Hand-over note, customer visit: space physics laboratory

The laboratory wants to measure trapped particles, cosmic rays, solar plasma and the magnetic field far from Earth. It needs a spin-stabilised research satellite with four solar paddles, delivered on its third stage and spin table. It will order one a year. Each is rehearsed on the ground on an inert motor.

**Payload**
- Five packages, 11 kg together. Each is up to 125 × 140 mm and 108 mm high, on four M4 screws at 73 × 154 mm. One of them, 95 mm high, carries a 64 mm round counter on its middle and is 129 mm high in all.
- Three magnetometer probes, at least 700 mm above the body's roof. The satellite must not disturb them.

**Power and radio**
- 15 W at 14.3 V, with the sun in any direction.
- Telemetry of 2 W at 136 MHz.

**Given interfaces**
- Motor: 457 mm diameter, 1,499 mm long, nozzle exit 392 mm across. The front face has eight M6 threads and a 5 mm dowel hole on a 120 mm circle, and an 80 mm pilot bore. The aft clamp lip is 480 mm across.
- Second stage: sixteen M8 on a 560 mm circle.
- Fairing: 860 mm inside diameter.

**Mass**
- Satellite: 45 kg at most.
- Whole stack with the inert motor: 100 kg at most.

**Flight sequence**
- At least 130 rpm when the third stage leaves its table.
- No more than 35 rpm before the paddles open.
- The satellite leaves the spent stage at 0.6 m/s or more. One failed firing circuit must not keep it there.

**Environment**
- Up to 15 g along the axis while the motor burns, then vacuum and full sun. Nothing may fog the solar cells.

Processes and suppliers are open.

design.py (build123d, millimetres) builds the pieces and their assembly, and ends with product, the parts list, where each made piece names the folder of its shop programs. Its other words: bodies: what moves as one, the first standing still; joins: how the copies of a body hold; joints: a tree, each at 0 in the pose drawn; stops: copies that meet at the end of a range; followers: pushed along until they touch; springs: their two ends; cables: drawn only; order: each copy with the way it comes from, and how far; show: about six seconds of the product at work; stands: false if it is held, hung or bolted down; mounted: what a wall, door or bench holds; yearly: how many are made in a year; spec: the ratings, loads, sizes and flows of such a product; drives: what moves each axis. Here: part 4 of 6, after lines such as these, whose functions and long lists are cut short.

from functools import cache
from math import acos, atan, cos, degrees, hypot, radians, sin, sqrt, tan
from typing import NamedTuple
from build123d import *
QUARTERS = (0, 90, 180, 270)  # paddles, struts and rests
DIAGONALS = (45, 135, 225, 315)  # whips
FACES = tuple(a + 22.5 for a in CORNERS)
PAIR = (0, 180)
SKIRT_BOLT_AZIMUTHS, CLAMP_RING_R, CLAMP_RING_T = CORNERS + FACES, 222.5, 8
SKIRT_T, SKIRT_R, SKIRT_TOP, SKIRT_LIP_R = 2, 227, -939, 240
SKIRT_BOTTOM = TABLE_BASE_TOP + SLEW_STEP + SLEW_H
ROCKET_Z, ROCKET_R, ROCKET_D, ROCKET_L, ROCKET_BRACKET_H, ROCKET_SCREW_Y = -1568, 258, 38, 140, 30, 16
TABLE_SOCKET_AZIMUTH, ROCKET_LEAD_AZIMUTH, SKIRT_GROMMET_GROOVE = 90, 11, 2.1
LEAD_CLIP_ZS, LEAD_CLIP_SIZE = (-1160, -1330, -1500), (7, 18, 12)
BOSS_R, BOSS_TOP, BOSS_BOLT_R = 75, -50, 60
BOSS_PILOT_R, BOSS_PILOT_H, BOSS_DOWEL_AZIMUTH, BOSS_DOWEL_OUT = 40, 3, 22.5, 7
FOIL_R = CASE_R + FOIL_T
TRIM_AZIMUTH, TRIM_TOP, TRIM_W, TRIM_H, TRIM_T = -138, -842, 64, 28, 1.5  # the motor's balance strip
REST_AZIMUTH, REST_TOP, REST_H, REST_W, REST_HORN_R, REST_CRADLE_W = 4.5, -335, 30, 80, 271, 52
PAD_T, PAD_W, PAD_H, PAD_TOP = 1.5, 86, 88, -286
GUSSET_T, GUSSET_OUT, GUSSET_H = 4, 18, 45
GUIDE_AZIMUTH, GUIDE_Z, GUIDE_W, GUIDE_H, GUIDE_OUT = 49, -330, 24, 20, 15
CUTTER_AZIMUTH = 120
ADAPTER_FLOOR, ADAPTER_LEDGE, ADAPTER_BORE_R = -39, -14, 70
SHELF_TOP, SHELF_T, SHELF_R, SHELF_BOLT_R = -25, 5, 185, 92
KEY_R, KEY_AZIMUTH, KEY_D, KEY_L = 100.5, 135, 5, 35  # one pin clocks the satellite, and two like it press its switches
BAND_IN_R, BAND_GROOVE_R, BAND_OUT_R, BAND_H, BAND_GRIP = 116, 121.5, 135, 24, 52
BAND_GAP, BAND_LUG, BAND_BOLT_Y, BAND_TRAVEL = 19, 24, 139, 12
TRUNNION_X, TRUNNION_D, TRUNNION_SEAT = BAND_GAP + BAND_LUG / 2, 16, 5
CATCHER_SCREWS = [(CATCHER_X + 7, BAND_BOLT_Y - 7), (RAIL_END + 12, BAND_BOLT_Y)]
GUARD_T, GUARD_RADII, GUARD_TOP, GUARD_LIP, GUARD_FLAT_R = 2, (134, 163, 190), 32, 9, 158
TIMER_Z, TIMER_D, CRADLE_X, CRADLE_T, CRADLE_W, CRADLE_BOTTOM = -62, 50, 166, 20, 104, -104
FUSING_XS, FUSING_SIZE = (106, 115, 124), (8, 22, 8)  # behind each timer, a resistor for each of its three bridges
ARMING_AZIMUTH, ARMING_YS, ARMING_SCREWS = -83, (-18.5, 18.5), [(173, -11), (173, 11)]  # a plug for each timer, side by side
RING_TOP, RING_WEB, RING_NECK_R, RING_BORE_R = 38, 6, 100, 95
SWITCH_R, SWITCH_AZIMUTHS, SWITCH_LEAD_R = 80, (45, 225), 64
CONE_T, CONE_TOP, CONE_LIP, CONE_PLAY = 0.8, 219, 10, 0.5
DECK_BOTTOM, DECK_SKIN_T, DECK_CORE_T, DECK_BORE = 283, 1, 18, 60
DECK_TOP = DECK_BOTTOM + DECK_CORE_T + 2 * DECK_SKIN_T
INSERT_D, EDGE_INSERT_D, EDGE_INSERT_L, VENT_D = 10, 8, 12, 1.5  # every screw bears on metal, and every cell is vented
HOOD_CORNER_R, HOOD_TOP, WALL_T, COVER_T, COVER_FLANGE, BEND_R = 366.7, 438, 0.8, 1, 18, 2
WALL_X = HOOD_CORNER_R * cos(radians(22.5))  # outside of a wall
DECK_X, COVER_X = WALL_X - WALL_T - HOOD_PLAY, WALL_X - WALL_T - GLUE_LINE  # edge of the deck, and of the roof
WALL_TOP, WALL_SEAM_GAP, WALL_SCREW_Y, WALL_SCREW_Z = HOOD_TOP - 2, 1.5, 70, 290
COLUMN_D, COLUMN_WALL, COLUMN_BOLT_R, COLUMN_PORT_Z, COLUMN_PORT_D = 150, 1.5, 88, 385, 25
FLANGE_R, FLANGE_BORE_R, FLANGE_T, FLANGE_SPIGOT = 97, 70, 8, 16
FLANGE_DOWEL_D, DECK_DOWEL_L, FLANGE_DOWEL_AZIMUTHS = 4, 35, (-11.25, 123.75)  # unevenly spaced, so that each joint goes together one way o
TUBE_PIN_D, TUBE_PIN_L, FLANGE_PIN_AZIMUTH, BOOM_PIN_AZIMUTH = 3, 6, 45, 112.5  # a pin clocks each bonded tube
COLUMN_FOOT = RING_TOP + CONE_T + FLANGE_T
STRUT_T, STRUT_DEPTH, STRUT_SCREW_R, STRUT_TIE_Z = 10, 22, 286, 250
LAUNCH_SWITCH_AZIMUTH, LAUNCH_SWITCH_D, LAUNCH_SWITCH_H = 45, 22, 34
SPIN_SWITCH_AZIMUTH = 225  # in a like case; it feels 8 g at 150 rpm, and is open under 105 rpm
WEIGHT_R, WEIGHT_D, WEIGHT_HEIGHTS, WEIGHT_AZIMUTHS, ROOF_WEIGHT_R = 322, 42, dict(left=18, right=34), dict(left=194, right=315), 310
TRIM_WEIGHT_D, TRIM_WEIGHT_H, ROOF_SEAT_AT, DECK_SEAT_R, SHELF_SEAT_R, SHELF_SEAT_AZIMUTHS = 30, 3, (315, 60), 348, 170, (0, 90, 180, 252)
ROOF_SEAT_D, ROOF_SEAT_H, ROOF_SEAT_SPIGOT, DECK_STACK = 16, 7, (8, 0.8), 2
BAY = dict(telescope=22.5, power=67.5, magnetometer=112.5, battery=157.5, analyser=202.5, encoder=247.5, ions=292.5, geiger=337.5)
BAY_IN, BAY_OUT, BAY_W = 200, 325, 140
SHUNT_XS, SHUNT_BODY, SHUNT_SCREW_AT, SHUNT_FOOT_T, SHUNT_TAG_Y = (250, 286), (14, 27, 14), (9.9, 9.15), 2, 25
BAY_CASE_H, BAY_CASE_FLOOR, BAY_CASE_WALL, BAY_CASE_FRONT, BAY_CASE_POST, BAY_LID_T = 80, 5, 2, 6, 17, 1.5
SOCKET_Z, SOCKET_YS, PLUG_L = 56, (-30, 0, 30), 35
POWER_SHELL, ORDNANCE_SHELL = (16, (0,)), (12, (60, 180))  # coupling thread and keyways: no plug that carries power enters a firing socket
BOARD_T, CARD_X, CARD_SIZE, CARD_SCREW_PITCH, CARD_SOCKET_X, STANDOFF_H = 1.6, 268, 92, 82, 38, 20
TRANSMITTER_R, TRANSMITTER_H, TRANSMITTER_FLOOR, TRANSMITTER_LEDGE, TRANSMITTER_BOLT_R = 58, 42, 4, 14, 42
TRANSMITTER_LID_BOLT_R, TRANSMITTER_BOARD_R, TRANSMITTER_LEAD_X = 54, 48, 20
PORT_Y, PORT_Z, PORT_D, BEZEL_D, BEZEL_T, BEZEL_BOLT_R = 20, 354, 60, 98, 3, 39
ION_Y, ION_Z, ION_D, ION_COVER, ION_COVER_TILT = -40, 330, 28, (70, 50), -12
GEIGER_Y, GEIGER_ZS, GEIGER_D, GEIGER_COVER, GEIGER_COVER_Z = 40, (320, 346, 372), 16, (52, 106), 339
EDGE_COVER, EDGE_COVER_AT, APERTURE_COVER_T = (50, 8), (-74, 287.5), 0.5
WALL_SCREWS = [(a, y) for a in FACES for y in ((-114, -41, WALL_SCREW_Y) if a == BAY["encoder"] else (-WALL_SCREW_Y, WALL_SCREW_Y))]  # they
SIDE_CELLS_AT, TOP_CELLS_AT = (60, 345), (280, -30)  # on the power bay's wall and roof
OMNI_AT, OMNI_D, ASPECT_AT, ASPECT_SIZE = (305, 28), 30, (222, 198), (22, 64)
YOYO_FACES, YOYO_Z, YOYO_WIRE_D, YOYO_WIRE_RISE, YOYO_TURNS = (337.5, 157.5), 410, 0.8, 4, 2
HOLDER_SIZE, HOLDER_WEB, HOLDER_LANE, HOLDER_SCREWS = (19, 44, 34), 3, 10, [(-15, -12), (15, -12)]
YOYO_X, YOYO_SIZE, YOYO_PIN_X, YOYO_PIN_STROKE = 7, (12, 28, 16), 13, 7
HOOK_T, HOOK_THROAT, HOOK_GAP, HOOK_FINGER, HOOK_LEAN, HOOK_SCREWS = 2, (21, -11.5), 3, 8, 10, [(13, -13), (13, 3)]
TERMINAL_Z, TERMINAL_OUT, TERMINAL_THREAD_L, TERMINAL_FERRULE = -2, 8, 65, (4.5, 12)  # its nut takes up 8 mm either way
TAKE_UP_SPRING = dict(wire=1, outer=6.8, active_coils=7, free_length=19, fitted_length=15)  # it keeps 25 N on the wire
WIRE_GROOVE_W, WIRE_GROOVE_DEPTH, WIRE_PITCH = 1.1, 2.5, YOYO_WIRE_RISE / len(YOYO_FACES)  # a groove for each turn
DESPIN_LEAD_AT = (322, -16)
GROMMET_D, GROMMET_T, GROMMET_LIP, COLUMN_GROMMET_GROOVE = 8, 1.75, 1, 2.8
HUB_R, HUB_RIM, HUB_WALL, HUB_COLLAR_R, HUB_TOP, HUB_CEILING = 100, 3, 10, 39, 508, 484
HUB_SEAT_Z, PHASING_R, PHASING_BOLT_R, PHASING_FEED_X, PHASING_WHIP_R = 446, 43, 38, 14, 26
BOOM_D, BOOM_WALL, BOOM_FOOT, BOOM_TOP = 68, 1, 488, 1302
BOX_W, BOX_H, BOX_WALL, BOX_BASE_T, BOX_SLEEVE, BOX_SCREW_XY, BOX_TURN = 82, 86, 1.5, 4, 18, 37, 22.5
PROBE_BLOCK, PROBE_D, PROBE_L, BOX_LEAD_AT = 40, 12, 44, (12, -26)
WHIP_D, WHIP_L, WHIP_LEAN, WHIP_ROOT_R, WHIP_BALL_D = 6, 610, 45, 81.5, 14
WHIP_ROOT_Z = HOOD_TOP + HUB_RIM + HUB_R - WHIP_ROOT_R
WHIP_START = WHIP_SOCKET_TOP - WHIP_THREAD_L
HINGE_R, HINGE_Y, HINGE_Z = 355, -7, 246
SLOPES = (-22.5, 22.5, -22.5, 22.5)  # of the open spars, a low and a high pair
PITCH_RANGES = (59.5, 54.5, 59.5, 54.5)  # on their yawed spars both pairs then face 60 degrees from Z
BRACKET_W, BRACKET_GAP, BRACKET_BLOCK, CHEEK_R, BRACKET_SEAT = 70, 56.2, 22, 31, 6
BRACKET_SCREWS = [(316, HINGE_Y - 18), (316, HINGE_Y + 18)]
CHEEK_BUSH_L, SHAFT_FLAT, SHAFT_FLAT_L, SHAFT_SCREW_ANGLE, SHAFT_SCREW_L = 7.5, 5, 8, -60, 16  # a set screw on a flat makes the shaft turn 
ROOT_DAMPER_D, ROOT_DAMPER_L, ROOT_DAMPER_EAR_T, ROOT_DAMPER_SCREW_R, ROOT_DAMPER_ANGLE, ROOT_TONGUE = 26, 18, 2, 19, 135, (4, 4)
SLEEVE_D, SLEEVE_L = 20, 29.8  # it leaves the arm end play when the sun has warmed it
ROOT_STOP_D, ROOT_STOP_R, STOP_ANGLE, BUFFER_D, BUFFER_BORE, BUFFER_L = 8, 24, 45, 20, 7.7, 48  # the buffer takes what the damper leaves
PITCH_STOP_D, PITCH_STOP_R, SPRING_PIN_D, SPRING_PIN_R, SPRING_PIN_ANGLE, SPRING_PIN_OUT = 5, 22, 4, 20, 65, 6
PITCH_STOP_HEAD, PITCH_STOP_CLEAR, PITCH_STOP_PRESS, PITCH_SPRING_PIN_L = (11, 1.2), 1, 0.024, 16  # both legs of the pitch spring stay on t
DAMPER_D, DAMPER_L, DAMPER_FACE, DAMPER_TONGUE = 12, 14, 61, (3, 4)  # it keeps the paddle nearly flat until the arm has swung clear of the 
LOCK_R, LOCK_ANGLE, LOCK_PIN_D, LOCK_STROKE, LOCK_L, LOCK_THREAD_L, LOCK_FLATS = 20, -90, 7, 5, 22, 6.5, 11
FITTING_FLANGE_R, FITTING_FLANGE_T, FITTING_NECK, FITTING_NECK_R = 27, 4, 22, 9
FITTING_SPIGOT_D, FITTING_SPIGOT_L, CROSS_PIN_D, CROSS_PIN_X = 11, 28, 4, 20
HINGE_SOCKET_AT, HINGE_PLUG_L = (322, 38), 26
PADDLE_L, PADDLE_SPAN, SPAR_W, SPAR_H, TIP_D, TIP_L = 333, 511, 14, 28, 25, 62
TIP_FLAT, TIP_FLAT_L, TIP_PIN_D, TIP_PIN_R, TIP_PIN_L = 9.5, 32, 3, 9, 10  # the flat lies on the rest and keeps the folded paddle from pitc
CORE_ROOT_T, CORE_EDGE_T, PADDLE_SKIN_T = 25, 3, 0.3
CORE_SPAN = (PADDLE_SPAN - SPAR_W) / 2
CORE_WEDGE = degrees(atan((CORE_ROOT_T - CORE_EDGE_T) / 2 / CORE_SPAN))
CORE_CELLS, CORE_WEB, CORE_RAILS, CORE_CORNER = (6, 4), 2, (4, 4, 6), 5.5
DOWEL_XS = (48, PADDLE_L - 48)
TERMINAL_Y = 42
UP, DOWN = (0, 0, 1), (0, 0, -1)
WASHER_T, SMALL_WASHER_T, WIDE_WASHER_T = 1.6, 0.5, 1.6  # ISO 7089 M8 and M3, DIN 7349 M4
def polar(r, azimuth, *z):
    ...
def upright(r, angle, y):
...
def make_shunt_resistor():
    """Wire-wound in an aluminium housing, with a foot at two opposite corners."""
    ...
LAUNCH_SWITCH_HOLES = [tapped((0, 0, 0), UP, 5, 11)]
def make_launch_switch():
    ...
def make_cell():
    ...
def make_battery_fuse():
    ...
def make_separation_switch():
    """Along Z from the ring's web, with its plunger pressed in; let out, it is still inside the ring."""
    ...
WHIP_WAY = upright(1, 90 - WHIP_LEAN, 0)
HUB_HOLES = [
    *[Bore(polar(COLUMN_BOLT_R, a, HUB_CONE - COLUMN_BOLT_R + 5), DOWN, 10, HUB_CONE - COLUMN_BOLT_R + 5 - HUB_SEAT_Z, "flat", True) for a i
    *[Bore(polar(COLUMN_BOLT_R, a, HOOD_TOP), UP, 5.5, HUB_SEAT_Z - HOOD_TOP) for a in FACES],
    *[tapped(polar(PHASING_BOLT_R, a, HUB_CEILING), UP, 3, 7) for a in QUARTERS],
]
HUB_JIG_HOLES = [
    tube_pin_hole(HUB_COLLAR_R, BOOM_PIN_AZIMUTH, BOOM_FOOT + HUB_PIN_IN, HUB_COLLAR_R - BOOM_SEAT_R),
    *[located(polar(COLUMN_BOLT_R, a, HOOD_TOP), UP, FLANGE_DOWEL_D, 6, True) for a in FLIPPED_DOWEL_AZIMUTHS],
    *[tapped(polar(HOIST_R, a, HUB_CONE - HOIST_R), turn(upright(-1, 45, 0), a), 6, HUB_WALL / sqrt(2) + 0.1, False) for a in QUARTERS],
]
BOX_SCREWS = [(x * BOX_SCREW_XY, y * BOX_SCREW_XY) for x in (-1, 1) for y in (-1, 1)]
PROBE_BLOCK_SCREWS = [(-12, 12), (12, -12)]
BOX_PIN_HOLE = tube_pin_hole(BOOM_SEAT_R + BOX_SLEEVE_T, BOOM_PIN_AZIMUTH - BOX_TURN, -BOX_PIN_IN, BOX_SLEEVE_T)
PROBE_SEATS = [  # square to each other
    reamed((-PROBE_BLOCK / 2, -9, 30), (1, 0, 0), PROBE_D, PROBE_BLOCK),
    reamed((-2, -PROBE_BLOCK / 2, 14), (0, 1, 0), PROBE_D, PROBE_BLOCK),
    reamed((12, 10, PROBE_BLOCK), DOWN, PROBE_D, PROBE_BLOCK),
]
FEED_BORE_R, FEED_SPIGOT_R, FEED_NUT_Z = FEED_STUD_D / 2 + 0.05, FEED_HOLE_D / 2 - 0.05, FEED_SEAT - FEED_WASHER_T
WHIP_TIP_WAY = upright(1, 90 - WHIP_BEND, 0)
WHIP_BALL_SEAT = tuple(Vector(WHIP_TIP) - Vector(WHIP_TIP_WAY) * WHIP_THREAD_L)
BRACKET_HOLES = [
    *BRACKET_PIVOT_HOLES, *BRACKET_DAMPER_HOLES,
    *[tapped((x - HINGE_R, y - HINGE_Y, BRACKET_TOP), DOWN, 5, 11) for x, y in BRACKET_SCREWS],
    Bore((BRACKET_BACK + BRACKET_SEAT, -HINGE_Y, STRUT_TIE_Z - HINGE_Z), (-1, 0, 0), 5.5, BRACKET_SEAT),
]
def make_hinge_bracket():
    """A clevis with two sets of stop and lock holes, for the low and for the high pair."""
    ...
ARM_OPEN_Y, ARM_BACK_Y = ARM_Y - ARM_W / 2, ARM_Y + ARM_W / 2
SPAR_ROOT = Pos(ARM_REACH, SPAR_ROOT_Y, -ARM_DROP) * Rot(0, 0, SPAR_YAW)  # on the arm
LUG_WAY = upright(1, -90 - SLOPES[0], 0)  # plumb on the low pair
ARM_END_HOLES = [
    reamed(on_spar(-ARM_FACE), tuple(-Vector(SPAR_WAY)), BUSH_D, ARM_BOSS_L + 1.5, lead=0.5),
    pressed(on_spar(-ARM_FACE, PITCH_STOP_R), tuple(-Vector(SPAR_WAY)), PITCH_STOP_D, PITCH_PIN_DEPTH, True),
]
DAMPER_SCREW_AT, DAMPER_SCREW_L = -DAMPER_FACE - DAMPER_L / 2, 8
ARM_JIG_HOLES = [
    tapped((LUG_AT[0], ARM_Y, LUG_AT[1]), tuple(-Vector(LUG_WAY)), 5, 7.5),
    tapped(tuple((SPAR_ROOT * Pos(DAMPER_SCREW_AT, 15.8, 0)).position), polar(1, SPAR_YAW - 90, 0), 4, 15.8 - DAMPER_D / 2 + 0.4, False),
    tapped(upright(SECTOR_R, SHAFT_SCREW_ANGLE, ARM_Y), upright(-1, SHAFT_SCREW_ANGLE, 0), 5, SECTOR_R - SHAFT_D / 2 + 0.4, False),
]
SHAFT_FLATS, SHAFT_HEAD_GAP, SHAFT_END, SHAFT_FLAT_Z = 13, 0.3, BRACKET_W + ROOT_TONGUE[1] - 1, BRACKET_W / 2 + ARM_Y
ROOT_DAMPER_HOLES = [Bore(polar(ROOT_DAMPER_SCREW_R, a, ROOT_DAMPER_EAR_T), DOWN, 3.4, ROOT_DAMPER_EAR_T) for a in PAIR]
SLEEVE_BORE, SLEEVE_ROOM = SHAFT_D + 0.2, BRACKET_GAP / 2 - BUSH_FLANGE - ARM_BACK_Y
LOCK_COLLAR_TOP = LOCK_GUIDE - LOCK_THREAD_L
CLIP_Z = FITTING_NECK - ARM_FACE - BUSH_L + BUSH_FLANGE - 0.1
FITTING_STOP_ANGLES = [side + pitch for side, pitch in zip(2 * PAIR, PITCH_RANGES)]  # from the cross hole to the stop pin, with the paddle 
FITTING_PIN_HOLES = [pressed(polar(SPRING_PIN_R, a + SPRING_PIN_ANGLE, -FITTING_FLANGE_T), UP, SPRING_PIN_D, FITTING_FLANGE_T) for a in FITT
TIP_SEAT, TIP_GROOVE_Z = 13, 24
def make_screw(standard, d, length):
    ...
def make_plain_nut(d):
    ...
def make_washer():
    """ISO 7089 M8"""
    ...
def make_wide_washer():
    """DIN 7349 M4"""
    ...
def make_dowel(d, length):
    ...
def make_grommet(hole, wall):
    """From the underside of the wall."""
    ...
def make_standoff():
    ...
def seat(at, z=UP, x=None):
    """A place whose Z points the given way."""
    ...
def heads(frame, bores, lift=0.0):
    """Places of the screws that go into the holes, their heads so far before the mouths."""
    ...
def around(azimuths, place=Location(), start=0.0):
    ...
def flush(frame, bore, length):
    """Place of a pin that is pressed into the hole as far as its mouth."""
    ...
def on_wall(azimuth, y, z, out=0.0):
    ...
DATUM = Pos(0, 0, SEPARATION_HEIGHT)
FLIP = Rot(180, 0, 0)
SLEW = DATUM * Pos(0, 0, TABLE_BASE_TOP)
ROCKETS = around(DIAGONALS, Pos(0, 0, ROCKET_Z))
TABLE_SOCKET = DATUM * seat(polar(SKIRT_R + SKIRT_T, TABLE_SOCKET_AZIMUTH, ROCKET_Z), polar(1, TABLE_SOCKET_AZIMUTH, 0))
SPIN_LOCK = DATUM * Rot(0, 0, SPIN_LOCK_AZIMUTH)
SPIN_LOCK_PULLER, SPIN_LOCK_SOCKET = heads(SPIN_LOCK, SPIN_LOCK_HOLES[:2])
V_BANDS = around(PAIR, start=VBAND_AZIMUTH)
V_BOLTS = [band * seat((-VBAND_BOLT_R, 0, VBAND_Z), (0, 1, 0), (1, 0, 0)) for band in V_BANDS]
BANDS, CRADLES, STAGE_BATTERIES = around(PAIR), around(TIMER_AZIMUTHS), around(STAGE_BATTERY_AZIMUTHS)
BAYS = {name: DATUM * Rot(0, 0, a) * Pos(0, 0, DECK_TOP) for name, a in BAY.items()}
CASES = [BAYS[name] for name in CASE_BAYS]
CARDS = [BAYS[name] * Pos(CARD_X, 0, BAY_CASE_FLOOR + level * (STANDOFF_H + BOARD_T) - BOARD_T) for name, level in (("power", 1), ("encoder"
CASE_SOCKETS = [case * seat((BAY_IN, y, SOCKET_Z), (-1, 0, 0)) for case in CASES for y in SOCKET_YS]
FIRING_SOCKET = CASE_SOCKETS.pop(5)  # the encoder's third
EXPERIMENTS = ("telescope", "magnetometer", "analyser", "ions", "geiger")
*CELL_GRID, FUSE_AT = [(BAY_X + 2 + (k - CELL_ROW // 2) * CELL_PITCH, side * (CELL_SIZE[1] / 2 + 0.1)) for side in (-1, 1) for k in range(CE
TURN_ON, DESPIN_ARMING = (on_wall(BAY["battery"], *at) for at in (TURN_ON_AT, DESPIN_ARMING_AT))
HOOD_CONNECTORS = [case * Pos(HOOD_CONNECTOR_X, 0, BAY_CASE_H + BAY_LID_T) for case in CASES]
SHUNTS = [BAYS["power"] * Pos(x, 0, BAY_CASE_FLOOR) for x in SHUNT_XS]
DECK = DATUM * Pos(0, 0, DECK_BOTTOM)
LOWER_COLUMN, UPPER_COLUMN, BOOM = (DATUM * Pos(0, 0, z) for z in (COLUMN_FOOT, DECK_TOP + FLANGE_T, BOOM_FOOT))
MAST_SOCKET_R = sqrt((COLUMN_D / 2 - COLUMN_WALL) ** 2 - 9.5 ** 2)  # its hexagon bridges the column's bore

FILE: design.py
MAST_SOCKET = DATUM * seat(polar(MAST_SOCKET_R, MAST_SOCKET_AZIMUTH, COLUMN_PORT_Z), polar(-1, MAST_SOCKET_AZIMUTH, 0), UP)
HINGE_SOCKETS = around(QUARTERS, Pos(*HINGE_SOCKET_AT, DECK_BOTTOM) * FLIP)
GUARD_STUD = DATUM * seat(GUARD_STUD_HOLE.at, GUARD_STUD_HOLE.along)
LAUNCH_SWITCH = DATUM * Rot(0, 0, LAUNCH_SWITCH_AZIMUTH) * Pos(WEIGHT_R, 0, DECK_TOP)
LEFT_WEIGHT = DATUM * Pos(*polar(ROOF_WEIGHT_R, WEIGHT_AZIMUTHS["left"], HOOD_TOP - COVER_T)) * FLIP
RIGHT_WEIGHT = DATUM * Pos(*polar(WEIGHT_R, WEIGHT_AZIMUTHS["right"], DECK_TOP))
DECK_WEIGHT = DATUM * Pos(*polar(DECK_SEAT_R, DIAGONALS[0], DECK_BOTTOM)) * FLIP
SPIN_SWITCH = DATUM * Rot(0, 0, SPIN_SWITCH_AZIMUTH) * Pos(WEIGHT_R, 0, DECK_TOP)
TRANSMITTER = DATUM * Pos(0, 0, RING_TOP)
PHASING = DATUM * Pos(0, 0, HUB_CEILING) * FLIP
BOX = DATUM * Pos(0, 0, BOOM_TOP - BOX_H) * Rot(0, 0, BOX_TURN)
PROBES = BOX * Pos(0, 0, BOX_BASE_T)
WHIPS = around(DIAGONALS, seat((WHIP_ROOT_R, 0, WHIP_ROOT_Z), WHIP_WAY, upright(1, 180 - WHIP_LEAN, 0)))  # x toward the axis
HOLDERS = around(YOYO_FACES, Pos(WALL_X, 0, YOYO_Z))
PULLERS = [holder * Pos(YOYO_PIN_X, 0, HOLDER_SIZE[2] / 2) for holder in HOLDERS]
HOOKS = [holder * Pos(0, 0, -HOLDER_SIZE[2] / 2 - HOOK_T) for holder in HOLDERS]
TERMINALS = [holder * seat((YOYO_PIN_X, YOYO_SIZE[1] / 2 + TERMINAL_OUT, TERMINAL_Z), (0, 1, 0), (1, 0, 0)) for holder in HOLDERS]
TAKE_UPS = [holder * seat((YOYO_PIN_X, -YOYO_SIZE[1] / 2, TERMINAL_Z), (0, -1, 0)) for holder in HOLDERS]
WIRE_GUIDES = [DATUM * Rot(0, 0, YOYO_FACES[0] - a) * Pos(HOOD_CORNER_R, 0, YOYO_Z + WIRE_PITCH * (a % 180 / 180 - 0.5)) for a in FACES]  # in the order of the winding, and rising with it
HINGES = around(QUARTERS, Pos(HINGE_R, HINGE_Y, HINGE_Z))
ARMS = [hinge * Rot(0, -slope, 0) for hinge, slope in zip(HINGES, SLOPES)]
ROOTS = [arm * SPAR_ROOT for arm in ARMS]
PADDLES = [root * Rot(-pitch, 0, 0) for root, pitch in zip(ROOTS, PITCH_RANGES)]
WINGS = [paddle * Rot(a, 0, 0) * Pos(0, SPAR_W / 2, 0) for paddle in PADDLES for a in PAIR]
WING_FACES = [wing * Pos(PADDLE_L / 2, 0, 0) * Rot(0, a, 0) * Pos(0, CORE_SPAN / 2, (CORE_ROOT_T + CORE_EDGE_T) / 4) * Rot(-CORE_WEDGE, 0, 0) for wing in WINGS for a in PAIR]
ROOT_COILS = [arm * seat((0, ARM_BACK_Y, 0), (0, 1, 0), upright(1, STOP_ANGLE, 0)) for arm in ARMS]
PITCH_COILS = [root * seat((-FITTING_NECK, 0, 0), (1, 0, 0), UP) for root in ROOTS]
FITTINGS = [at * Rot(0, 0, -a) for at, a in zip(PITCH_COILS, FITTING_STOP_ANGLES)]
DAMPERS = [root * seat((-DAMPER_FACE, 0, 0), (1, 0, 0), UP) for root in ROOTS]
SHAFTS = [arm * seat((0, -BRACKET_W / 2, 0), (0, 1, 0), upright(1, SHAFT_SCREW_ANGLE, 0)) for arm in ARMS]
ROOT_DAMPERS = [hinge * seat((0, BRACKET_W / 2, 0), (0, 1, 0), upright(1, ROOT_DAMPER_ANGLE, 0)) for hinge in HINGES]
LOCKS, HINGE_SWITCHES = ([hinge * seat(upright(LOCK_R, LOCK_ANGLE + side * slope, -BRACKET_W / 2), (0, -1, 0)) for hinge, slope in zip(HINGES, SLOPES)] for side in (1, -1))
SPRING_PIN = Pos(*polar(SPRING_PIN_R, SPRING_PIN_ANGLE, SPRING_PIN_OUT))

PLACES = {
    "Table base": [Location()], "Slewing outer ring": [SLEW], "Slewing inner ring": [SLEW], "Table skirt": [DATUM],
    "Base screw": heads(SLEW, SLEW_OUTER_HOLES), "Spin lock bracket": [SPIN_LOCK], "Spin lock screw": heads(SPIN_LOCK, SPIN_LOCK_HOLES[2:]),
    "Spin lock puller": [SPIN_LOCK_PULLER], "Spin lock pin": [SPIN_LOCK_PULLER], "Spin lock socket": [SPIN_LOCK_SOCKET], "Spin lock plug": [SPIN_LOCK_SOCKET],
    "Clamp ring": [DATUM * Pos(0, 0, SKIRT_BOTTOM + SKIRT_T)], "Skirt screw": heads(SLEW, SLEW_INNER_HOLES, SKIRT_T + CLAMP_RING_T),
    "Rocket bracket": ROCKETS, "Spin rocket": [at * seat((ROCKET_R, -ROCKET_LUG_T / 2, 0), (0, -1, 0)) for at in ROCKETS],
    "Rocket screw": [head for at in ROCKETS for head in heads(at, ROCKET_BRACKET_HOLES[:2], SKIRT_T + 0.04)],
    "Table socket": [TABLE_SOCKET], "Table socket nut": [TABLE_SOCKET * Pos(0, 0, -SKIRT_T - 0.27) * FLIP], "Table plug": [TABLE_SOCKET],
    "Skirt grommet": around(DIAGONALS, seat((SKIRT_R + SKIRT_T - SKIRT_GROMMET_GROOVE, 0, ROCKET_Z), (1, 0, 0)), ROCKET_LEAD_AZIMUTH),
    "Lead clip": [at for z in LEAD_CLIP_ZS for at in around(DIAGONALS[1::2], Pos(0, 0, z), ROCKET_LEAD_AZIMUTH)],
    "V band": V_BANDS, "V band bolt head": V_BOLTS, "V band bolt stud": V_BOLTS,
    "Motor": [DATUM], "Foil sleeve": around([90]), "Foil cap": [DATUM], "Trim strip": around([TRIM_AZIMUTH - TRIM_ARC / 2], Pos(0, 0, TRIM_TOP - TRIM_H)),
    "Rest pad": around(QUARTERS, Pos(0, 0, PAD_TOP - PAD_H), REST_AZIMUTH - PAD_ARC / 2), "Rest block": around(QUARTERS, Pos(0, 0, REST_TOP - REST_H), REST_AZIMUTH),
    "Rest gusset": around(QUARTERS, Pos(FOIL_R + PAD_T, GUSSET_T / 2, REST_TOP) * Rot(90, 0, 0), REST_AZIMUTH),
    "Cord guide": around(QUARTERS, Pos(0, 0, GUIDE_Z), GUIDE_AZIMUTH), "Cord cutter": around([CUTTER_AZIMUTH], Pos(0, 0, GUIDE_Z)),
    "Adapter": [DATUM], "Adapter screw": heads(DATUM, MOTOR_HOLES, ADAPTER_FLOOR - BOSS_TOP),
    "Key pin": [DATUM * Pos(*p, SHELF_TOP) for p in KEY_PLACES], "Boss dowel": around([BOSS_DOWEL_AZIMUTH], Pos(BOSS_BOLT_R, 0, BOSS_TOP - BOSS_DOWEL_OUT)),
    "Shelf": [DATUM], "Shelf screw": around(SHELF_BOLT_AZIMUTHS, Pos(SHELF_BOLT_R, 0, SHELF_BOTTOM) * FLIP),
    "Timer cradle": CRADLES, "Timer": [at * seat((CRADLE_X + CRADLE_T, 0, TIMER_Z), (1, 0, 0), UP) for at in CRADLES],
    "Timer set screw": [at * Pos(CRADLE_X + CRADLE_T / 2, 0, TIMER_Z - TIMER_D / 2 + 0.05 - 12) * FLIP for at in CRADLES],
    "Stage battery": STAGE_BATTERIES, "Arming plug": [at * Pos(0, y, 0) for at in around([ARMING_AZIMUTH]) for y in ARMING_YS], "Device screw": [DATUM * Pos(*p, SHELF_TOP) for p in DEVICE_SCREWS],
    "Fusing resistor": [at * Pos(x, 0, SHELF_BOTTOM - FUSING_SIZE[2] / 2) for at in CRADLES for x in FUSING_XS],
    "Band guard": [DATUM], "Earth screw": [GUARD_STUD * Pos(0, 0, GUARD_T)], "Earth nut": [GUARD_STUD * Pos(0, 0, -0.04) * FLIP],
    "Band post": BANDS, "Post screw": [at * Pos(*p, POST_SCREW_Z) for at in BANDS for p in POST_SCREWS],
    "Bolt catcher": BANDS, "Catcher screw": [at * Pos(*p, SHELF_BOTTOM) * FLIP for at in BANDS for p in CATCHER_SCREWS],
    "Catcher plug": [at * seat((CATCHER_END, BAND_BOLT_Y, 0), (1, 0, 0)) for at in BANDS],
    "Separation spring": [DATUM * Pos(0, 0, ADAPTER_FLOOR)], "Pusher": [DATUM], "Pusher bolt": [DATUM], "Pusher nose": [DATUM],
    "Band half": BANDS, "Band rod": [at * seat((BAND_OUT_R, 0, 0), (1, 0, 0)) for at in BANDS],
    "Band washer": [at * seat((POST_BACK, 0, 0), (1, 0, 0)) for at in BANDS], "Band spring": [at * seat((BAND_SPRING_X, 0, 0), (1, 0, 0)) for at in BANDS],
    "Head trunnion": [at * Pos(TRUNNION_X, BAND_BOLT_Y, 0) for at in BANDS], "Stud trunnion": [at * Pos(TRUNNION_X, -BAND_BOLT_Y, 0) for at in BANDS],
    "Explosive bolt head": [at * seat((0, BAND_BOLT_Y, 0), (1, 0, 0)) for at in BANDS], "Explosive bolt stud": [at * seat((0, BAND_BOLT_Y, 0), (1, 0, 0)) for at in BANDS],
    "Deck core": [DATUM * Pos(0, 0, DECK_BOTTOM + DECK_SKIN_T)], "Deck skin": [DATUM * Pos(0, 0, z) for z in (DECK_BOTTOM, DECK_TOP - DECK_SKIN_T)],
    "Deck sleeve": [DECK * Pos(*p) for p in SLEEVES_AT], "Bay insert": [DECK * Pos(*p) for p in BAY_INSERTS_AT],
    "Edge insert": [on_wall(a, y, WALL_SCREW_Z, DECK_X + EDGE_INSERT_OUT - EDGE_INSERT_L - WALL_X) for a, y in WALL_SCREWS],
    "Hinge socket": HINGE_SOCKETS, "Hinge plug": HINGE_SOCKETS,
    "Column flange": [DECK * FLIP, DATUM * Pos(0, 0, DECK_TOP) * Rot(0, 0, UPPER_FLANGE_TURN), DATUM * Pos(0, 0, RING_TOP + CONE_T), DATUM * Pos(0, 0, HOOD_TOP - COVER_T) * FLIP],
    "Deck screw": around(FACES, Pos(COLUMN_BOLT_R, 0, DECK_TOP + FLANGE_T)),
    "Deck dowel": around(FLIPPED_DOWEL_AZIMUTHS, Pos(COLUMN_BOLT_R, 0, (DECK_BOTTOM + DECK_TOP - DECK_DOWEL_L) / 2)),
    "Flange dowel": around(FLANGE_DOWEL_AZIMUTHS, Pos(COLUMN_BOLT_R, 0, COLUMN_FOOT) * FLIP) + around(FLIPPED_DOWEL_AZIMUTHS, Pos(COLUMN_BOLT_R, 0, HOOD_TOP - COVER_T - FLANGE_T)),
    "Lower column": [LOWER_COLUMN], "Upper column": [UPPER_COLUMN],

    "Tube pin": [flush(at, bore, TUBE_PIN_L) for at, bores in ((LOWER_COLUMN, LOWER_COLUMN_HOLES), (UPPER_COLUMN, UPPER_COLUMN_HOLES[:2]), (DATUM, HUB_JIG_HOLES[:1]), (BOX, [BOX_PIN_HOLE]))
                 for bore in bores],
    "Mast socket": [MAST_SOCKET], "Mast socket nut": [MAST_SOCKET * Pos(0, 0, MAST_SOCKET_R - COLUMN_D / 2) * FLIP], "Mast plug": [MAST_SOCKET],
    "Rim band": [DATUM], "Strut": around(QUARTERS), "Strut screw": around(QUARTERS, Pos(STRUT_SCREW_R, 0, DECK_TOP)),
    "Hinge bracket": HINGES, "Bracket screw": [at * Pos(*p, DECK_TOP) for at in around(QUARTERS) for p in BRACKET_SCREWS],
    "Tie screw": [head for at in HINGES for head in heads(at, BRACKET_HOLES[-1:])],
    "Left balance weight": [LEFT_WEIGHT], "Roof weight screw": heads(LEFT_WEIGHT, WEIGHT_HOLES, COVER_T), "Roof seat": around(FACES[::2], Pos(*ROOF_SEAT_AT, HOOD_TOP - COVER_T)),
    "Right balance weight": [RIGHT_WEIGHT], "Weight screw": heads(RIGHT_WEIGHT, WEIGHT_HOLES, DECK_T),
    "Trim weight": [DECK_WEIGHT * Pos(0, 0, k * TRIM_WEIGHT_H) for k in range(DECK_STACK)], "Trim screw": [DECK_WEIGHT * Pos(0, 0, DECK_STACK * TRIM_WEIGHT_H)],
    "Launch switch": [LAUNCH_SWITCH], "Launch switch screw": heads(LAUNCH_SWITCH, LAUNCH_SWITCH_HOLES, DECK_T),
    "Spin switch": [SPIN_SWITCH], "Spin switch screw": heads(SPIN_SWITCH, LAUNCH_SWITCH_HOLES, DECK_T),
    "Cosmic ray telescope": [BAYS["telescope"]], "Magnetometer electronics": [BAYS["magnetometer"]], "Plasma analyser": [BAYS["analyser"]],
    "Ion electron detector": [BAYS["ions"]], "Geiger package": [BAYS["geiger"]],
    "Bay case": CASES, "Bay lid": [at * Pos(BAY_X, 0, BAY_CASE_H) for at in CASES],
    "Lid screw": [at * Pos(*p, BAY_CASE_H + BAY_LID_T) for at in CASES for p in BAY_LID_SCREWS],
    "Bay screw": [head for at in BAYS.values() for head in heads(at, BAY_FOOT_HOLES)],
    "Socket": CASE_SOCKETS, "Plug": CASE_SOCKETS + [BAYS[name] * seat((BAY_IN, 0, SOCKET_Z), (-1, 0, 0)) for name in EXPERIMENTS],
    "Firing socket": [FIRING_SOCKET], "Firing plug": [FIRING_SOCKET], "Hood socket": HOOD_CONNECTORS, "Hood plug": HOOD_CONNECTORS,
    "Hood socket screw": [head for at in HOOD_CONNECTORS for head in heads(at, HOOD_SOCKET_HOLES[:2], BAY_LID_T)],
    "Hood plug screw": [head for at in HOOD_CONNECTORS for head in heads(at, HOOD_PLUG_HOLES[:2], COVER_T)],
    "Jack washer": [at * Pos(0, 0, HOOD_CONNECTOR_H + COVER_T) for at in HOOD_CONNECTORS],
    "Jackscrew": [at * Pos(0, 0, HOOD_CONNECTOR_H + COVER_T + WIDE_WASHER_T) for at in HOOD_CONNECTORS],
    "Shunt resistor": SHUNTS, "Shunt screw": [at * Pos(*p, SHUNT_FOOT_T) for at in SHUNTS for p in SHUNT_SCREWS],
    "Power board": CARDS[:1], "Encoder board": CARDS[1:2], "Programmer board": CARDS[2:],
    "Standoff": [at * Pos(*p, -STANDOFF_H) for at in CARDS for p in CARD_SCREWS],
    "Card screw": [at * Pos(*p, BOARD_T) for at in CARDS[::2] for p in CARD_SCREWS],
    "Cell": [BAYS["battery"] * Pos(*p, BAY_CASE_FLOOR) for p in CELL_GRID], "Battery fuse": [BAYS["battery"] * Pos(*FUSE_AT, BAY_CASE_FLOOR)],
    "Cone": [DATUM], "Cone collar": [DATUM], "Cone screw": heads(DATUM, CONE_SCREW_HOLES + COLLAR_HOLES[:4]), "Collar screw": heads(DATUM, COLLAR_HOLES[4:]),
    "Collar nut": [at * FLIP for at in heads(DATUM, COLLAR_HOLES[4:], -2 * CONE_T - 0.03)],
    "Separation ring": [DATUM], "Ring screw": around(FACES, Pos(COLUMN_BOLT_R, 0, PUSHER_TOP) * FLIP), "Foot screw": around(QUARTERS, Pos(COLUMN_BOLT_R, 0, PUSHER_TOP) * FLIP),
    "Separation switch": around(SWITCH_AZIMUTHS, Pos(SWITCH_R, 0, PUSHER_TOP) * FLIP),
    "Transmitter case": [TRANSMITTER], "Transmitter screw": heads(TRANSMITTER, TRANSMITTER_HOLES[:4], RING_WEB),
    "Transmitter board": [TRANSMITTER * Pos(0, 0, TRANSMITTER_LEDGE)], "Transmitter board screw": heads(TRANSMITTER, TRANSMITTER_HOLES[4:8], BOARD_T),
    "Transmitter lid": [TRANSMITTER * Pos(0, 0, TRANSMITTER_H)], "Transmitter lid screw": heads(TRANSMITTER, TRANSMITTER_HOLES[8:], BAY_LID_T),
    "Lid grommet": around(PAIR, Pos(TRANSMITTER_LEAD_X, 0, RING_TOP + TRANSMITTER_H)), "Roof grommet": around(YOYO_FACES, Pos(*DESPIN_LEAD_AT, HOOD_TOP - COVER_T)),
    "Box grommet": [BOX * Pos(*BOX_LEAD_AT)], "Column grommet": around([COLUMN_PORT_AZIMUTH], seat((COLUMN_D / 2 - COLUMN_GROMMET_GROOVE, 0, COLUMN_PORT_Z), (1, 0, 0), (0, 1, 0))),
    "Top cover": [DATUM * Pos(0, 0, HOOD_TOP - COVER_T)], "Front wall": [DATUM], "Rear wall": [DATUM],
    "Wall screw": [on_wall(a, y, WALL_SCREW_Z) for a, y in WALL_SCREWS],
    "Turn on socket": [TURN_ON], "Turn on socket nut": [TURN_ON * Pos(0, 0, -WALL_T) * FLIP], "Turn on plug": [TURN_ON],
    "Despin socket": [DESPIN_ARMING], "Despin socket nut": [DESPIN_ARMING * Pos(0, 0, -WALL_T) * FLIP], "Despin arming plug": [DESPIN_ARMING],
    "Wire guide": WIRE_GUIDES, "Release hook": HOOKS, "Hook screw": [head for at in HOOKS for head in heads(at, HOOK_HOLES)],
    "Wire terminal": TERMINALS, "Take up spring": TAKE_UPS, "Take up washer": [at * Pos(0, 0, TAKE_UP_SPRING["fitted_length"]) for at in TAKE_UPS],
    "Take up nut": [at * Pos(0, 0, TAKE_UP_SPRING["fitted_length"] + SMALL_WASHER_T) for at in TAKE_UPS],
    "Yoyo holder": HOLDERS, "Holder screw": [head for at in HOLDERS for head in heads(at, HOLDER_HOLES[:2], WALL_T)],
    "Yoyo weight": HOLDERS, "Pin puller": PULLERS, "Despin pin": PULLERS,
    "Port bezel": [on_wall(BAY["analyser"], PORT_Y, PORT_Z)], "Bezel screw": [on_wall(BAY["analyser"], y, z, BEZEL_T) for y, z in BEZEL_SCREWS],
    "Bezel nut": [on_wall(BAY["analyser"], y, z, -WALL_T) * FLIP for y, z in BEZEL_SCREWS], "Edge cover": [on_wall(BAY["encoder"], *EDGE_COVER_AT)],
    "Ion cover": [on_wall(BAY["ions"], ION_Y, ION_Z) * Rot(0, 0, ION_COVER_TILT)], "Geiger cover": [on_wall(BAY["geiger"], GEIGER_Y, GEIGER_COVER_Z)],
    "Side test cells": [on_wall(BAY["power"], SIDE_CELLS_AT[0], SIDE_CELLS_AT[1] + 8)], "Top test cells": around([BAY["power"]], Pos(*TOP_CELLS_AT, HOOD_TOP)),
    "Omni counter": [DATUM * Pos(*OMNI_AT, HOOD_TOP)], "Aspect sensor": [DATUM * Pos(*ASPECT_AT, HOOD_TOP) * Rot(0, 0, FACES[0] - 90)],
    "Antenna hub": [DATUM], "Hub screw": around(FACES, Pos(COLUMN_BOLT_R, 0, HUB_SEAT_Z)),
    "Phasing board": [PHASING], "Phasing screw": heads(DATUM, HUB_HOLES[-4:], BOARD_T),
    "Boom": [BOOM], "Box base": [BOX], "Sensor box": [PROBES], "Probe block": [PROBES],
    "Box screw": [BOX * Pos(*p) * FLIP for p in BOX_SCREWS], "Probe block screw": [BOX * Pos(*p) * FLIP for p in PROBE_BLOCK_SCREWS],
    "Fluxgate probe": [PROBES * seat(b.at, b.along) for b in PROBE_SEATS],
    "Whip insulator": WHIPS, "Whip socket": WHIPS, "Whip washer": WHIPS, "Whip nut": [at * Pos(0, 0, FEED_NUT_Z) * FLIP for at in WHIPS],
    "Whip": [at * Pos(0, 0, WHIP_START) for at in WHIPS], "Whip ball": [at * Pos(0, 0, WHIP_START) * seat(WHIP_BALL_SEAT, WHIP_TIP_WAY) for at in WHIPS],
    "Arm": ARMS, "Arm lug": [arm * seat(ARM_JIG_HOLES[0].at, LUG_WAY) for arm in ARMS],
    "Pitch damper": DAMPERS, "Damper rotor": [at * Pos(0, 0, FITTING_NECK - DAMPER_FACE) for at in FITTINGS],
    "Damper screw": [root * seat((DAMPER_SCREW_AT, DAMPER_D / 2 - 0.04 + DAMPER_SCREW_L, 0), (0, 1, 0)) for root in ROOTS],
    "Bush": [arm * seat(ARM_END_HOLES[0].at, ARM_END_HOLES[0].along) for arm in ARMS],
    "Cheek bush": [hinge * seat((0, side * BRACKET_GAP / 2, 0), (0, side, 0)) for hinge in HINGES for side in (-1, 1)],
    "Hinge spring": ROOT_COILS, "Pitch spring": PITCH_COILS, "Spring sleeve": [at * Pos(0, 0, (SLEEVE_ROOM - SLEEVE_L) / 2) for at in ROOT_COILS],
    "Root spring pin": [at * SPRING_PIN * FLIP for at in ROOT_COILS], "Pitch spring pin": [flush(at, hole, PITCH_SPRING_PIN_L) for at, hole in zip(FITTINGS, 2 * FITTING_PIN_HOLES)],
    "Root stop pin": [arm * seat(upright(ROOT_STOP_R, STOP_ANGLE, -BRACKET_W / 2), (0, 1, 0)) for arm in ARMS],
    "Stop buffer": [arm * seat(upright(ROOT_STOP_R, STOP_ANGLE, -BRACKET_GAP / 2), (0, 1, 0)) for arm in ARMS],
    "Pitch stop pin": [root * seat((0, 0, PITCH_STOP_R), (1, 0, 0)) for root in ROOTS],
    "Hinge shaft": SHAFTS, "Shaft screw": [at * seat((SHAFT_FLAT + SHAFT_SCREW_L, 0, SHAFT_FLAT_Z), (1, 0, 0)) for at in SHAFTS],
    "Root damper": ROOT_DAMPERS, "Root damper rotor": [at * Pos(0, 0, BRACKET_W) for at in SHAFTS], "Root damper screw": [head for at in ROOT_DAMPERS for head in heads(at, ROOT_DAMPER_HOLES)],
    "Lock housing": LOCKS, "Lock pin": LOCKS, "Lock spring": [at * Pos(0, 0, LOCK_COLLAR_TOP) for at in LOCKS], "Lock knob": [at * Pos(0, 0, LOCK_L) for at in LOCKS],
    "Hinge switch": HINGE_SWITCHES, "Spar fitting": FITTINGS,
    "Spar clip": [at * Pos(0, 0, CLIP_Z - 1.02) * Rot(0, 0, -90) for at in PITCH_COILS],
    "Spar": PADDLES, "Cross pin": [at * Pos(CROSS_PIN_X, 0, -SPAR_H / 2) for at in PADDLES],
    "Spar dowel": [at * seat((x, -SPAR_W / 2 - CORE_RAILS[1], 0), (0, 1, 0)) for at in PADDLES for x in DOWEL_XS],
    "Tip pin": [at * seat((PADDLE_L - TIP_PIN_L / 2, 0, TIP_PIN_R), (1, 0, 0)) for at in PADDLES],
    "Spar tip": [at * seat((PADDLE_L, 0, 0), (1, 0, 0), (0, *polar(1, -90 - REST_AZIMUTH))) for at in PADDLES], "Tip screw": [at * seat((PADDLE_L + TIP_SEAT, 0, 0), (1, 0, 0)) for at in PADDLES],
    "Paddle core": WINGS, "Paddle skin": WING_FACES, "Cell field": [at * Pos(0, -2, PADDLE_SKIN_T) for at in WING_FACES],
    "Paddle terminal": [at * seat((0, TERMINAL_Y, 0), (-1, 0, 0), (0, 1, 0)) for at in PADDLES],
}

# Non-magnetic stainless steel. Every thread without a lock nut is set with locking compound.
SCREWS = {
    "Base screw": ("ISO4762", 6, 40), "Spin lock screw": ("ISO4762", 6, 50), "Skirt screw": ("ISO4762", 6, 20), "Rocket screw": ("ISO4762", 5, 10), "Earth screw": ("ISO7380", 4, 8),
    "Adapter screw": ("ISO4762", 6, 20), "Shelf screw": ("ISO4762", 5, 14), "Timer set screw": ("ISO4026", 5, 12), "Device screw": ("ISO7380", 4, 10),
    "Post screw": ("ISO4762", 4, 30), "Catcher screw": ("ISO7380", 4, 12), "Deck screw": ("ISO4762", 5, 35), "Strut screw": ("ISO4762", 5, 30),
    "Bracket screw": ("ISO4762", 5, 30), "Tie screw": ("ISO4762", 5, 16), "Weight screw": ("ISO4762", 5, 30), "Lid screw": ("ISO7380", 3, 8),
    "Bay screw": ("ISO4762", 4, 16), "Card screw": ("ISO7380", 3, 6), "Cone screw": ("ISO7380", 3, 6), "Ring screw": ("ISO4762", 5, 14),
    "Foot screw": ("ISO4762", 5, 25), "Transmitter screw": ("ISO4762", 4, 12), "Transmitter board screw": ("ISO7380", 3, 8), "Transmitter lid screw": ("ISO7380", 3, 8),
    "Wall screw": ("ISO7380", 3, 10), "Holder screw": ("ISO7380", 3, 6), "Bezel screw": ("ISO7380", 3, 8), "Hub screw": ("ISO4762", 5, 16),
    "Phasing screw": ("ISO7380", 3, 6), "Box screw": ("ISO7380", 3, 10), "Probe block screw": ("ISO7380", 3, 10), "Tip screw": ("ISO4762", 5, 25),
    "Launch switch screw": ("ISO4762", 5, 30), "Shunt screw": ("ISO4762", 3, 6), "Collar screw": ("ISO7380", 3, 6), "Damper screw": ("ISO4026", 4, DAMPER_SCREW_L),
    "Hood socket screw": ("ISO7380", 3, 8), "Hood plug screw": ("ISO7380", 3, 8), "Jackscrew": ("ISO4762", 4, 40), "Hook screw": ("ISO7380", 3, 8),
    "Spin switch screw": ("ISO4762", 5, 30), "Root damper screw": ("ISO4762", 3, 8), "Shaft screw": ("ISO4026", 5, SHAFT_SCREW_L),
    "Roof weight screw": ("ISO4762", 5, 10), "Trim screw": ("ISO4762", 4, 12),
}
DOWELS = {"Root spring pin": (SPRING_PIN_D, 12), "Pitch spring pin": (SPRING_PIN_D, PITCH_SPRING_PIN_L), "Root stop pin": (ROOT_STOP_D, BRACKET_W),
          "Cross pin": (CROSS_PIN_D, SPAR_H), "Spar dowel": (5, SPAR_W + 2 * CORE_RAILS[1]), "Tip pin": (TIP_PIN_D, TIP_PIN_L),
          "Key pin": (KEY_D, KEY_L), "Boss dowel": (KEY_D, 16), "Deck dowel": (FLANGE_DOWEL_D, DECK_DOWEL_L), "Flange dowel": (FLANGE_DOWEL_D, 14), "Tube pin": (TUBE_PIN_D, TUBE_PIN_L)}
GROMMETS = {"Lid grommet": (GROMMET_D, BAY_LID_T), "Roof grommet": (GROMMET_D, COVER_T), "Box grommet": (GROMMET_D, BOX_BASE_T),
            "Column grommet": (COLUMN_PORT_D, COLUMN_GROMMET_GROOVE), "Skirt grommet": (GROMMET_D, SKIRT_GROMMET_GROOVE)}

if __name__ == "__main__":
    assembly = Compound(children=[
        *[at * make_table_base() for at in PLACES["Table base"]],  # Table base
        *[at * make_slewing_ring(False) for at in PLACES["Slewing outer ring"]],  # Slewing outer ring
        *[at * make_slewing_ring(True) for at in PLACES["Slewing inner ring"]],  # Slewing inner ring
        *[at * make_table_skirt() for at in PLACES["Table skirt"]],  # Table skirt
        *[at * make_screw(*SCREWS["Base screw"]) for at in PLACES["Base screw"]],  # Base screw
        *[at * make_spin_lock_bracket() for at in PLACES["Spin lock bracket"]],  # Spin lock bracket
        *[at * make_screw(*SCREWS["Spin lock screw"]) for at in PLACES["Spin lock screw"]],  # Spin lock screw
        *[at * make_pin_puller(False) for at in PLACES["Spin lock puller"]],  # Spin lock puller
        *[at * make_pin_puller(True) for at in PLACES["Spin lock pin"]],  # Spin lock pin
        *[at * make_socket(ORDNANCE_SHELL) for at in PLACES["Spin lock socket"]],  # Spin lock socket
        *[at * make_turn_on_plug(ORDNANCE_SHELL) for at in PLACES["Spin lock plug"]],  # Spin lock plug
        *[at * make_clamp_ring() for at in PLACES["Clamp ring"]],  # Clamp ring
        *[at * make_screw(*SCREWS["Skirt screw"]) for at in PLACES["Skirt screw"]],  # Skirt screw
        *[at * make_rocket_bracket() for at in PLACES["Rocket bracket"]],  # Rocket bracket
        *[at * make_spin_rocket() for at in PLACES["Spin rocket"]],  # Spin rocket
        *[at * make_screw(*SCREWS["Rocket screw"]) for at in PLACES["Rocket screw"]],  # Rocket screw
        *[at * make_socket(ORDNANCE_SHELL) for at in PLACES["Table socket"]],  # Table socket
        *[at * make_panel_nut() for at in PLACES["Table socket nut"]],  # Table socket nut
        *[at * make_turn_on_plug(ORDNANCE_SHELL) for at in PLACES["Table plug"]],  # Table plug
        *[at * make_grommet(*GROMMETS["Skirt grommet"]) for at in PLACES["Skirt grommet"]],  # Skirt grommet
        *[at * make_lead_clip() for at in PLACES["Lead clip"]],  # Lead clip
        *[at * make_motor() for at in PLACES["Motor"]],  # Motor
        *[at * make_foil_sleeve() for at in PLACES["Foil sleeve"]],  # Foil sleeve
        *[at * make_foil_cap() for at in PLACES["Foil cap"]],  # Foil cap
        *[at * make_trim_strip() for at in PLACES["Trim strip"]],  # Trim strip
        *[at * make_v_band() for at in PLACES["V band"]],  # V band
        *[at * make_v_band_bolt(True) for at in PLACES["V band bolt head"]],  # V band bolt head
        *[at * make_v_band_bolt(False) for at in PLACES["V band bolt stud"]],  # V band bolt stud
        *[at * make_rest_pad() for at in PLACES["Rest pad"]],  # Rest pad
        *[at * make_rest_block() for at in PLACES["Rest block"]],  # Rest block

        *[at * make_rest_gusset() for at in PLACES["Rest gusset"]],  # Rest gusset
        *[at * make_cord_guide() for at in PLACES["Cord guide"]],  # Cord guide
        *[at * make_cord_cutter() for at in PLACES["Cord cutter"]],  # Cord cutter
        *[at * make_adapter() for at in PLACES["Adapter"]],  # Adapter
        *[at * make_screw(*SCREWS["Adapter screw"]) for at in PLACES["Adapter screw"]],  # Adapter screw
        *[at * make_dowel(*DOWELS["Key pin"]) for at in PLACES["Key pin"]],  # Key pin
        *[at * make_dowel(*DOWELS["Boss dowel"]) for at in PLACES["Boss dowel"]],  # Boss dowel
        *[at * make_shelf() for at in PLACES["Shelf"]],  # Shelf
        *[at * make_screw(*SCREWS["Shelf screw"]) for at in PLACES["Shelf screw"]],  # Shelf screw
        *[at * make_timer_cradle() for at in PLACES["Timer cradle"]],  # Timer cradle
        *[at * make_timer() for at in PLACES["Timer"]],  # Timer
        *[at * make_screw(*SCREWS["Timer set screw"]) for at in PLACES["Timer set screw"]],  # Timer set screw
        *[at * make_stage_battery() for at in PLACES["Stage battery"]],  # Stage battery
        *[at * make_arming_plug() for at in PLACES["Arming plug"]],  # Arming plug
        *[at * make_screw(*SCREWS["Device screw"]) for at in PLACES["Device screw"]],  # Device screw
        *[at * make_fusing_resistor() for at in PLACES["Fusing resistor"]],  # Fusing resistor
        *[at * make_band_guard() for at in PLACES["Band guard"]],  # Band guard
        *[at * make_screw(*SCREWS["Earth screw"]) for at in PLACES["Earth screw"]],  # Earth screw
        *[at * make_plain_nut(4) for at in PLACES["Earth nut"]],  # Earth nut
        *[at * make_band_post() for at in PLACES["Band post"]],  # Band post
        *[at * make_screw(*SCREWS["Post screw"]) for at in PLACES["Post screw"]],  # Post screw
        *[at * make_bolt_catcher() for at in PLACES["Bolt catcher"]],  # Bolt catcher
        *[at * make_screw(*SCREWS["Catcher screw"]) for at in PLACES["Catcher screw"]],  # Catcher screw
        *[at * make_catcher_plug() for at in PLACES["Catcher plug"]],  # Catcher plug
        *[at * make_separation_spring() for at in PLACES["Separation spring"]],  # Separation spring
        *[at * make_pusher() for at in PLACES["Pusher"]],  # Pusher
        *[at * make_pusher_bolt() for at in PLACES["Pusher bolt"]],  # Pusher bolt
        *[at * make_pusher_nose() for at in PLACES["Pusher nose"]],  # Pusher nose
        *[at * make_band_half() for at in PLACES["Band half"]],  # Band half
        *[at * make_band_rod() for at in PLACES["Band rod"]],  # Band rod
        *[at * make_washer() for at in PLACES["Band washer"]],  # Band washer
        *[at * make_band_spring() for at in PLACES["Band spring"]],  # Band spring
        *[at * make_head_trunnion() for at in PLACES["Head trunnion"]],  # Head trunnion
        *[at * make_stud_trunnion() for at in PLACES["Stud trunnion"]],  # Stud trunnion
        *[at * make_explosive_bolt(True) for at in PLACES["Explosive bolt head"]],  # Explosive bolt head
        *[at * make_explosive_bolt(False) for at in PLACES["Explosive bolt stud"]],  # Explosive bolt stud
        *[at * make_deck_core() for at in PLACES["Deck core"]],  # Deck core
        *[at * make_deck_skin() for at in PLACES["Deck skin"]],  # Deck skin
        *[at * make_deck_sleeve() for at in PLACES["Deck sleeve"]],  # Deck sleeve
        *[at * make_bay_insert() for at in PLACES["Bay insert"]],  # Bay insert
        *[at * make_edge_insert() for at in PLACES["Edge insert"]],  # Edge insert
        *[at * make_hinge_socket() for at in PLACES["Hinge socket"]],  # Hinge socket
        *[at * make_hinge_plug() for at in PLACES["Hinge plug"]],  # Hinge plug
        *[at * make_column_flange() for at in PLACES["Column flange"]],  # Column flange
        *[at * make_screw(*SCREWS["Deck screw"]) for at in PLACES["Deck screw"]],  # Deck screw
        *[at * make_dowel(*DOWELS["Deck dowel"]) for at in PLACES["Deck dowel"]],  # Deck dowel
        *[at * make_dowel(*DOWELS["Flange dowel"]) for at in PLACES["Flange dowel"]],  # Flange dowel
        *[at * make_lower_column() for at in PLACES["Lower column"]],  # Lower column
        *[at * make_upper_column() for at in PLACES["Upper column"]],  # Upper column
        *[at * make_dowel(*DOWELS["Tube pin"]) for at in PLACES["Tube pin"]],  # Tube pin
        *[at * make_socket() for at in PLACES["Mast socket"]],  # Mast socket
        *[at * make_panel_nut() for at in PLACES["Mast socket nut"]],  # Mast socket nut
        *[at * make_plug() for at in PLACES["Mast plug"]],  # Mast plug
        *[at * make_rim_band() for at in PLACES["Rim band"]],  # Rim band
        *[at * make_strut() for at in PLACES["Strut"]],  # Strut
        *[at * make_screw(*SCREWS["Strut screw"]) for at in PLACES["Strut screw"]],  # Strut screw
        *[at * make_hinge_bracket() for at in PLACES["Hinge bracket"]],  # Hinge bracket
        *[at * make_screw(*SCREWS["Bracket screw"]) for at in PLACES["Bracket screw"]],  # Bracket screw
        *[at * make_screw(*SCREWS["Tie screw"]) for at in PLACES["Tie screw"]],  # Tie screw
        *[at * make_left_balance_weight() for at in PLACES["Left balance weight"]],  # Left balance weight
        *[at * make_right_balance_weight() for at in PLACES["Right balance weight"]],  # Right balance weight
        *[at * make_screw(*SCREWS["Weight screw"]) for at in PLACES["Weight screw"]],  # Weight screw
        *[at * make_screw(*SCREWS["Roof weight screw"]) for at in PLACES["Roof weight screw"]],  # Roof weight screw
        *[at * make_roof_seat() for at in PLACES["Roof seat"]],  # Roof seat
        *[at * make_trim_weight() for at in PLACES["Trim weight"]],  # Trim weight
        *[at * make_screw(*SCREWS["Trim screw"]) for at in PLACES["Trim screw"]],  # Trim screw
        *[at * make_launch_switch() for at in PLACES["Launch switch"]],  # Launch switch
        *[at * make_screw(*SCREWS["Launch switch screw"]) for at in PLACES["Launch switch screw"]],  # Launch switch screw
        *[at * make_launch_switch() for at in PLACES["Spin switch"]],  # Spin switch
        *[at * make_screw(*SCREWS["Spin switch screw"]) for at in PLACES["Spin switch screw"]],  # Spin switch screw
        *[at * make_experiment(95, stack=34) for at in PLACES["Cosmic ray telescope"]],  # Cosmic ray telescope
        *[at * make_experiment(78) for at in PLACES["Magnetometer electronics"]],  # Magnetometer electronics
        *[at * make_experiment(108, ((PORT_Y, PORT_Z, BEZEL_D - 4, PORT_D - 14),)) for at in PLACES["Plasma analyser"]],  # Plasma analyser
        *[at * make_experiment(74, ((ION_Y, ION_Z, ION_D + 8, ION_D - 6),)) for at in PLACES["Ion electron detector"]],  # Ion electron detector
        *[at * make_experiment(92, tuple((GEIGER_Y, z, GEIGER_D + 6, GEIGER_D - 4) for z in GEIGER_ZS)) for at in PLACES["Geiger package"]],  # Geiger package
        *[at * make_bay_case() for at in PLACES["Bay case"]],  # Bay case
        *[at * make_bay_lid() for at in PLACES["Bay lid"]],  # Bay lid
        *[at * make_screw(*SCREWS["Lid screw"]) for at in PLACES["Lid screw"]],  # Lid screw
        *[at * make_screw(*SCREWS["Bay screw"]) for at in PLACES["Bay screw"]],  # Bay screw
        *[at * make_socket() for at in PLACES["Socket"]],  # Socket
        *[at * make_plug() for at in PLACES["Plug"]],  # Plug
        *[at * make_socket(ORDNANCE_SHELL) for at in PLACES["Firing socket"]],  # Firing socket
        *[at * make_plug(ORDNANCE_SHELL) for at in PLACES["Firing plug"]],  # Firing plug
        *[at * make_hood_socket() for at in PLACES["Hood socket"]],  # Hood socket
        *[at * make_hood_plug() for at in PLACES["Hood plug"]],  # Hood plug
        *[at * make_screw(*SCREWS["Hood socket screw"]) for at in PLACES["Hood socket screw"]],  # Hood socket screw
        *[at * make_screw(*SCREWS["Hood plug screw"]) for at in PLACES["Hood plug screw"]],  # Hood plug screw
        *[at * make_wide_washer() for at in PLACES["Jack washer"]],  # Jack washer
        *[at * make_screw(*SCREWS["Jackscrew"]) for at in PLACES["Jackscrew"]],  # Jackscrew
        *[at * make_shunt_resistor() for at in PLACES["Shunt resistor"]],  # Shunt resistor
        *[at * make_screw(*SCREWS["Shunt screw"]) for at in PLACES["Shunt screw"]],  # Shunt screw
        *[at * make_power_board() for at in PLACES["Power board"]],  # Power board
        *[at * make_encoder_board() for at in PLACES["Encoder board"]],  # Encoder board
        *[at * make_programmer_board() for at in PLACES["Programmer board"]],  # Programmer board
        *[at * make_standoff() for at in PLACES["Standoff"]],  # Standoff
        *[at * make_screw(*SCREWS["Card screw"]) for at in PLACES["Card screw"]],  # Card screw
        *[at * make_cell() for at in PLACES["Cell"]],  # Cell
        *[at * make_battery_fuse() for at in PLACES["Battery fuse"]],  # Battery fuse
        *[at * make_cone() for at in PLACES["Cone"]],  # Cone
        *[at * make_cone_collar() for at in PLACES["Cone collar"]],  # Cone collar
        *[at * make_screw(*SCREWS["Cone screw"]) for at in PLACES["Cone screw"]],  # Cone screw
        *[at * make_screw(*SCREWS["Collar screw"]) for at in PLACES["Collar screw"]],  # Collar screw
        *[at * make_plain_nut(3) for at in PLACES["Collar nut"]],  # Collar nut
        *[at * make_separation_ring() for at in PLACES["Separation ring"]],  # Separation ring
        *[at * make_screw(*SCREWS["Ring screw"]) for at in PLACES["Ring screw"]],  # Ring screw
        *[at * make_screw(*SCREWS["Foot screw"]) for at in PLACES["Foot screw"]],  # Foot screw
        *[at * make_separation_switch() for at in PLACES["Separation switch"]],  # Separation switch
        *[at * make_transmitter_case() for at in PLACES["Transmitter case"]],  # Transmitter case
        *[at * make_screw(*SCREWS["Transmitter screw"]) for at in PLACES["Transmitter screw"]],  # Transmitter screw
        *[at * make_transmitter_board() for at in PLACES["Transmitter board"]],  # Transmitter board
        *[at * make_screw(*SCREWS["Transmitter board screw"]) for at in PLACES["Transmitter board screw"]],  # Transmitter board screw
        *[at * make_transmitter_lid() for at in PLACES["Transmitter lid"]],  # Transmitter lid
        *[at * make_screw(*SCREWS["Transmitter lid screw"]) for at in PLACES["Transmitter lid screw"]],  # Transmitter lid screw
        *[at * make_grommet(*GROMMETS["Lid grommet"]) for at in PLACES["Lid grommet"]],  # Lid grommet
        *[at * make_grommet(*GROMMETS["Roof grommet"]) for at in PLACES["Roof grommet"]],  # Roof grommet
        *[at * make_grommet(*GROMMETS["Box grommet"]) for at in PLACES["Box grommet"]],  # Box grommet
        *[at * make_grommet(*GROMMETS["Column grommet"]) for at in PLACES["Column grommet"]],  # Column grommet
        *[at * make_top_cover() for at in PLACES["Top cover"]],  # Top cover
        *[at * make_front_wall() for at in PLACES["Front wall"]],  # Front wall
        *[at * make_rear_wall() for at in PLACES["Rear wall"]],  # Rear wall
        *[at * make_screw(*SCREWS["Wall screw"]) for at in PLACES["Wall screw"]],  # Wall screw
        *[at * make_socket() for at in PLACES["Turn on socket"]],  # Turn on socket
        *[at * make_panel_nut() for at in PLACES["Turn on socket nut"]],  # Turn on socket nut
        *[at * make_turn_on_plug() for at in PLACES["Turn on plug"]],  # Turn on plug
        *[at * make_socket(ORDNANCE_SHELL) for at in PLACES["Despin socket"]],  # Despin socket
        *[at * make_panel_nut() for at in PLACES["Despin socket nut"]],  # Despin socket nut
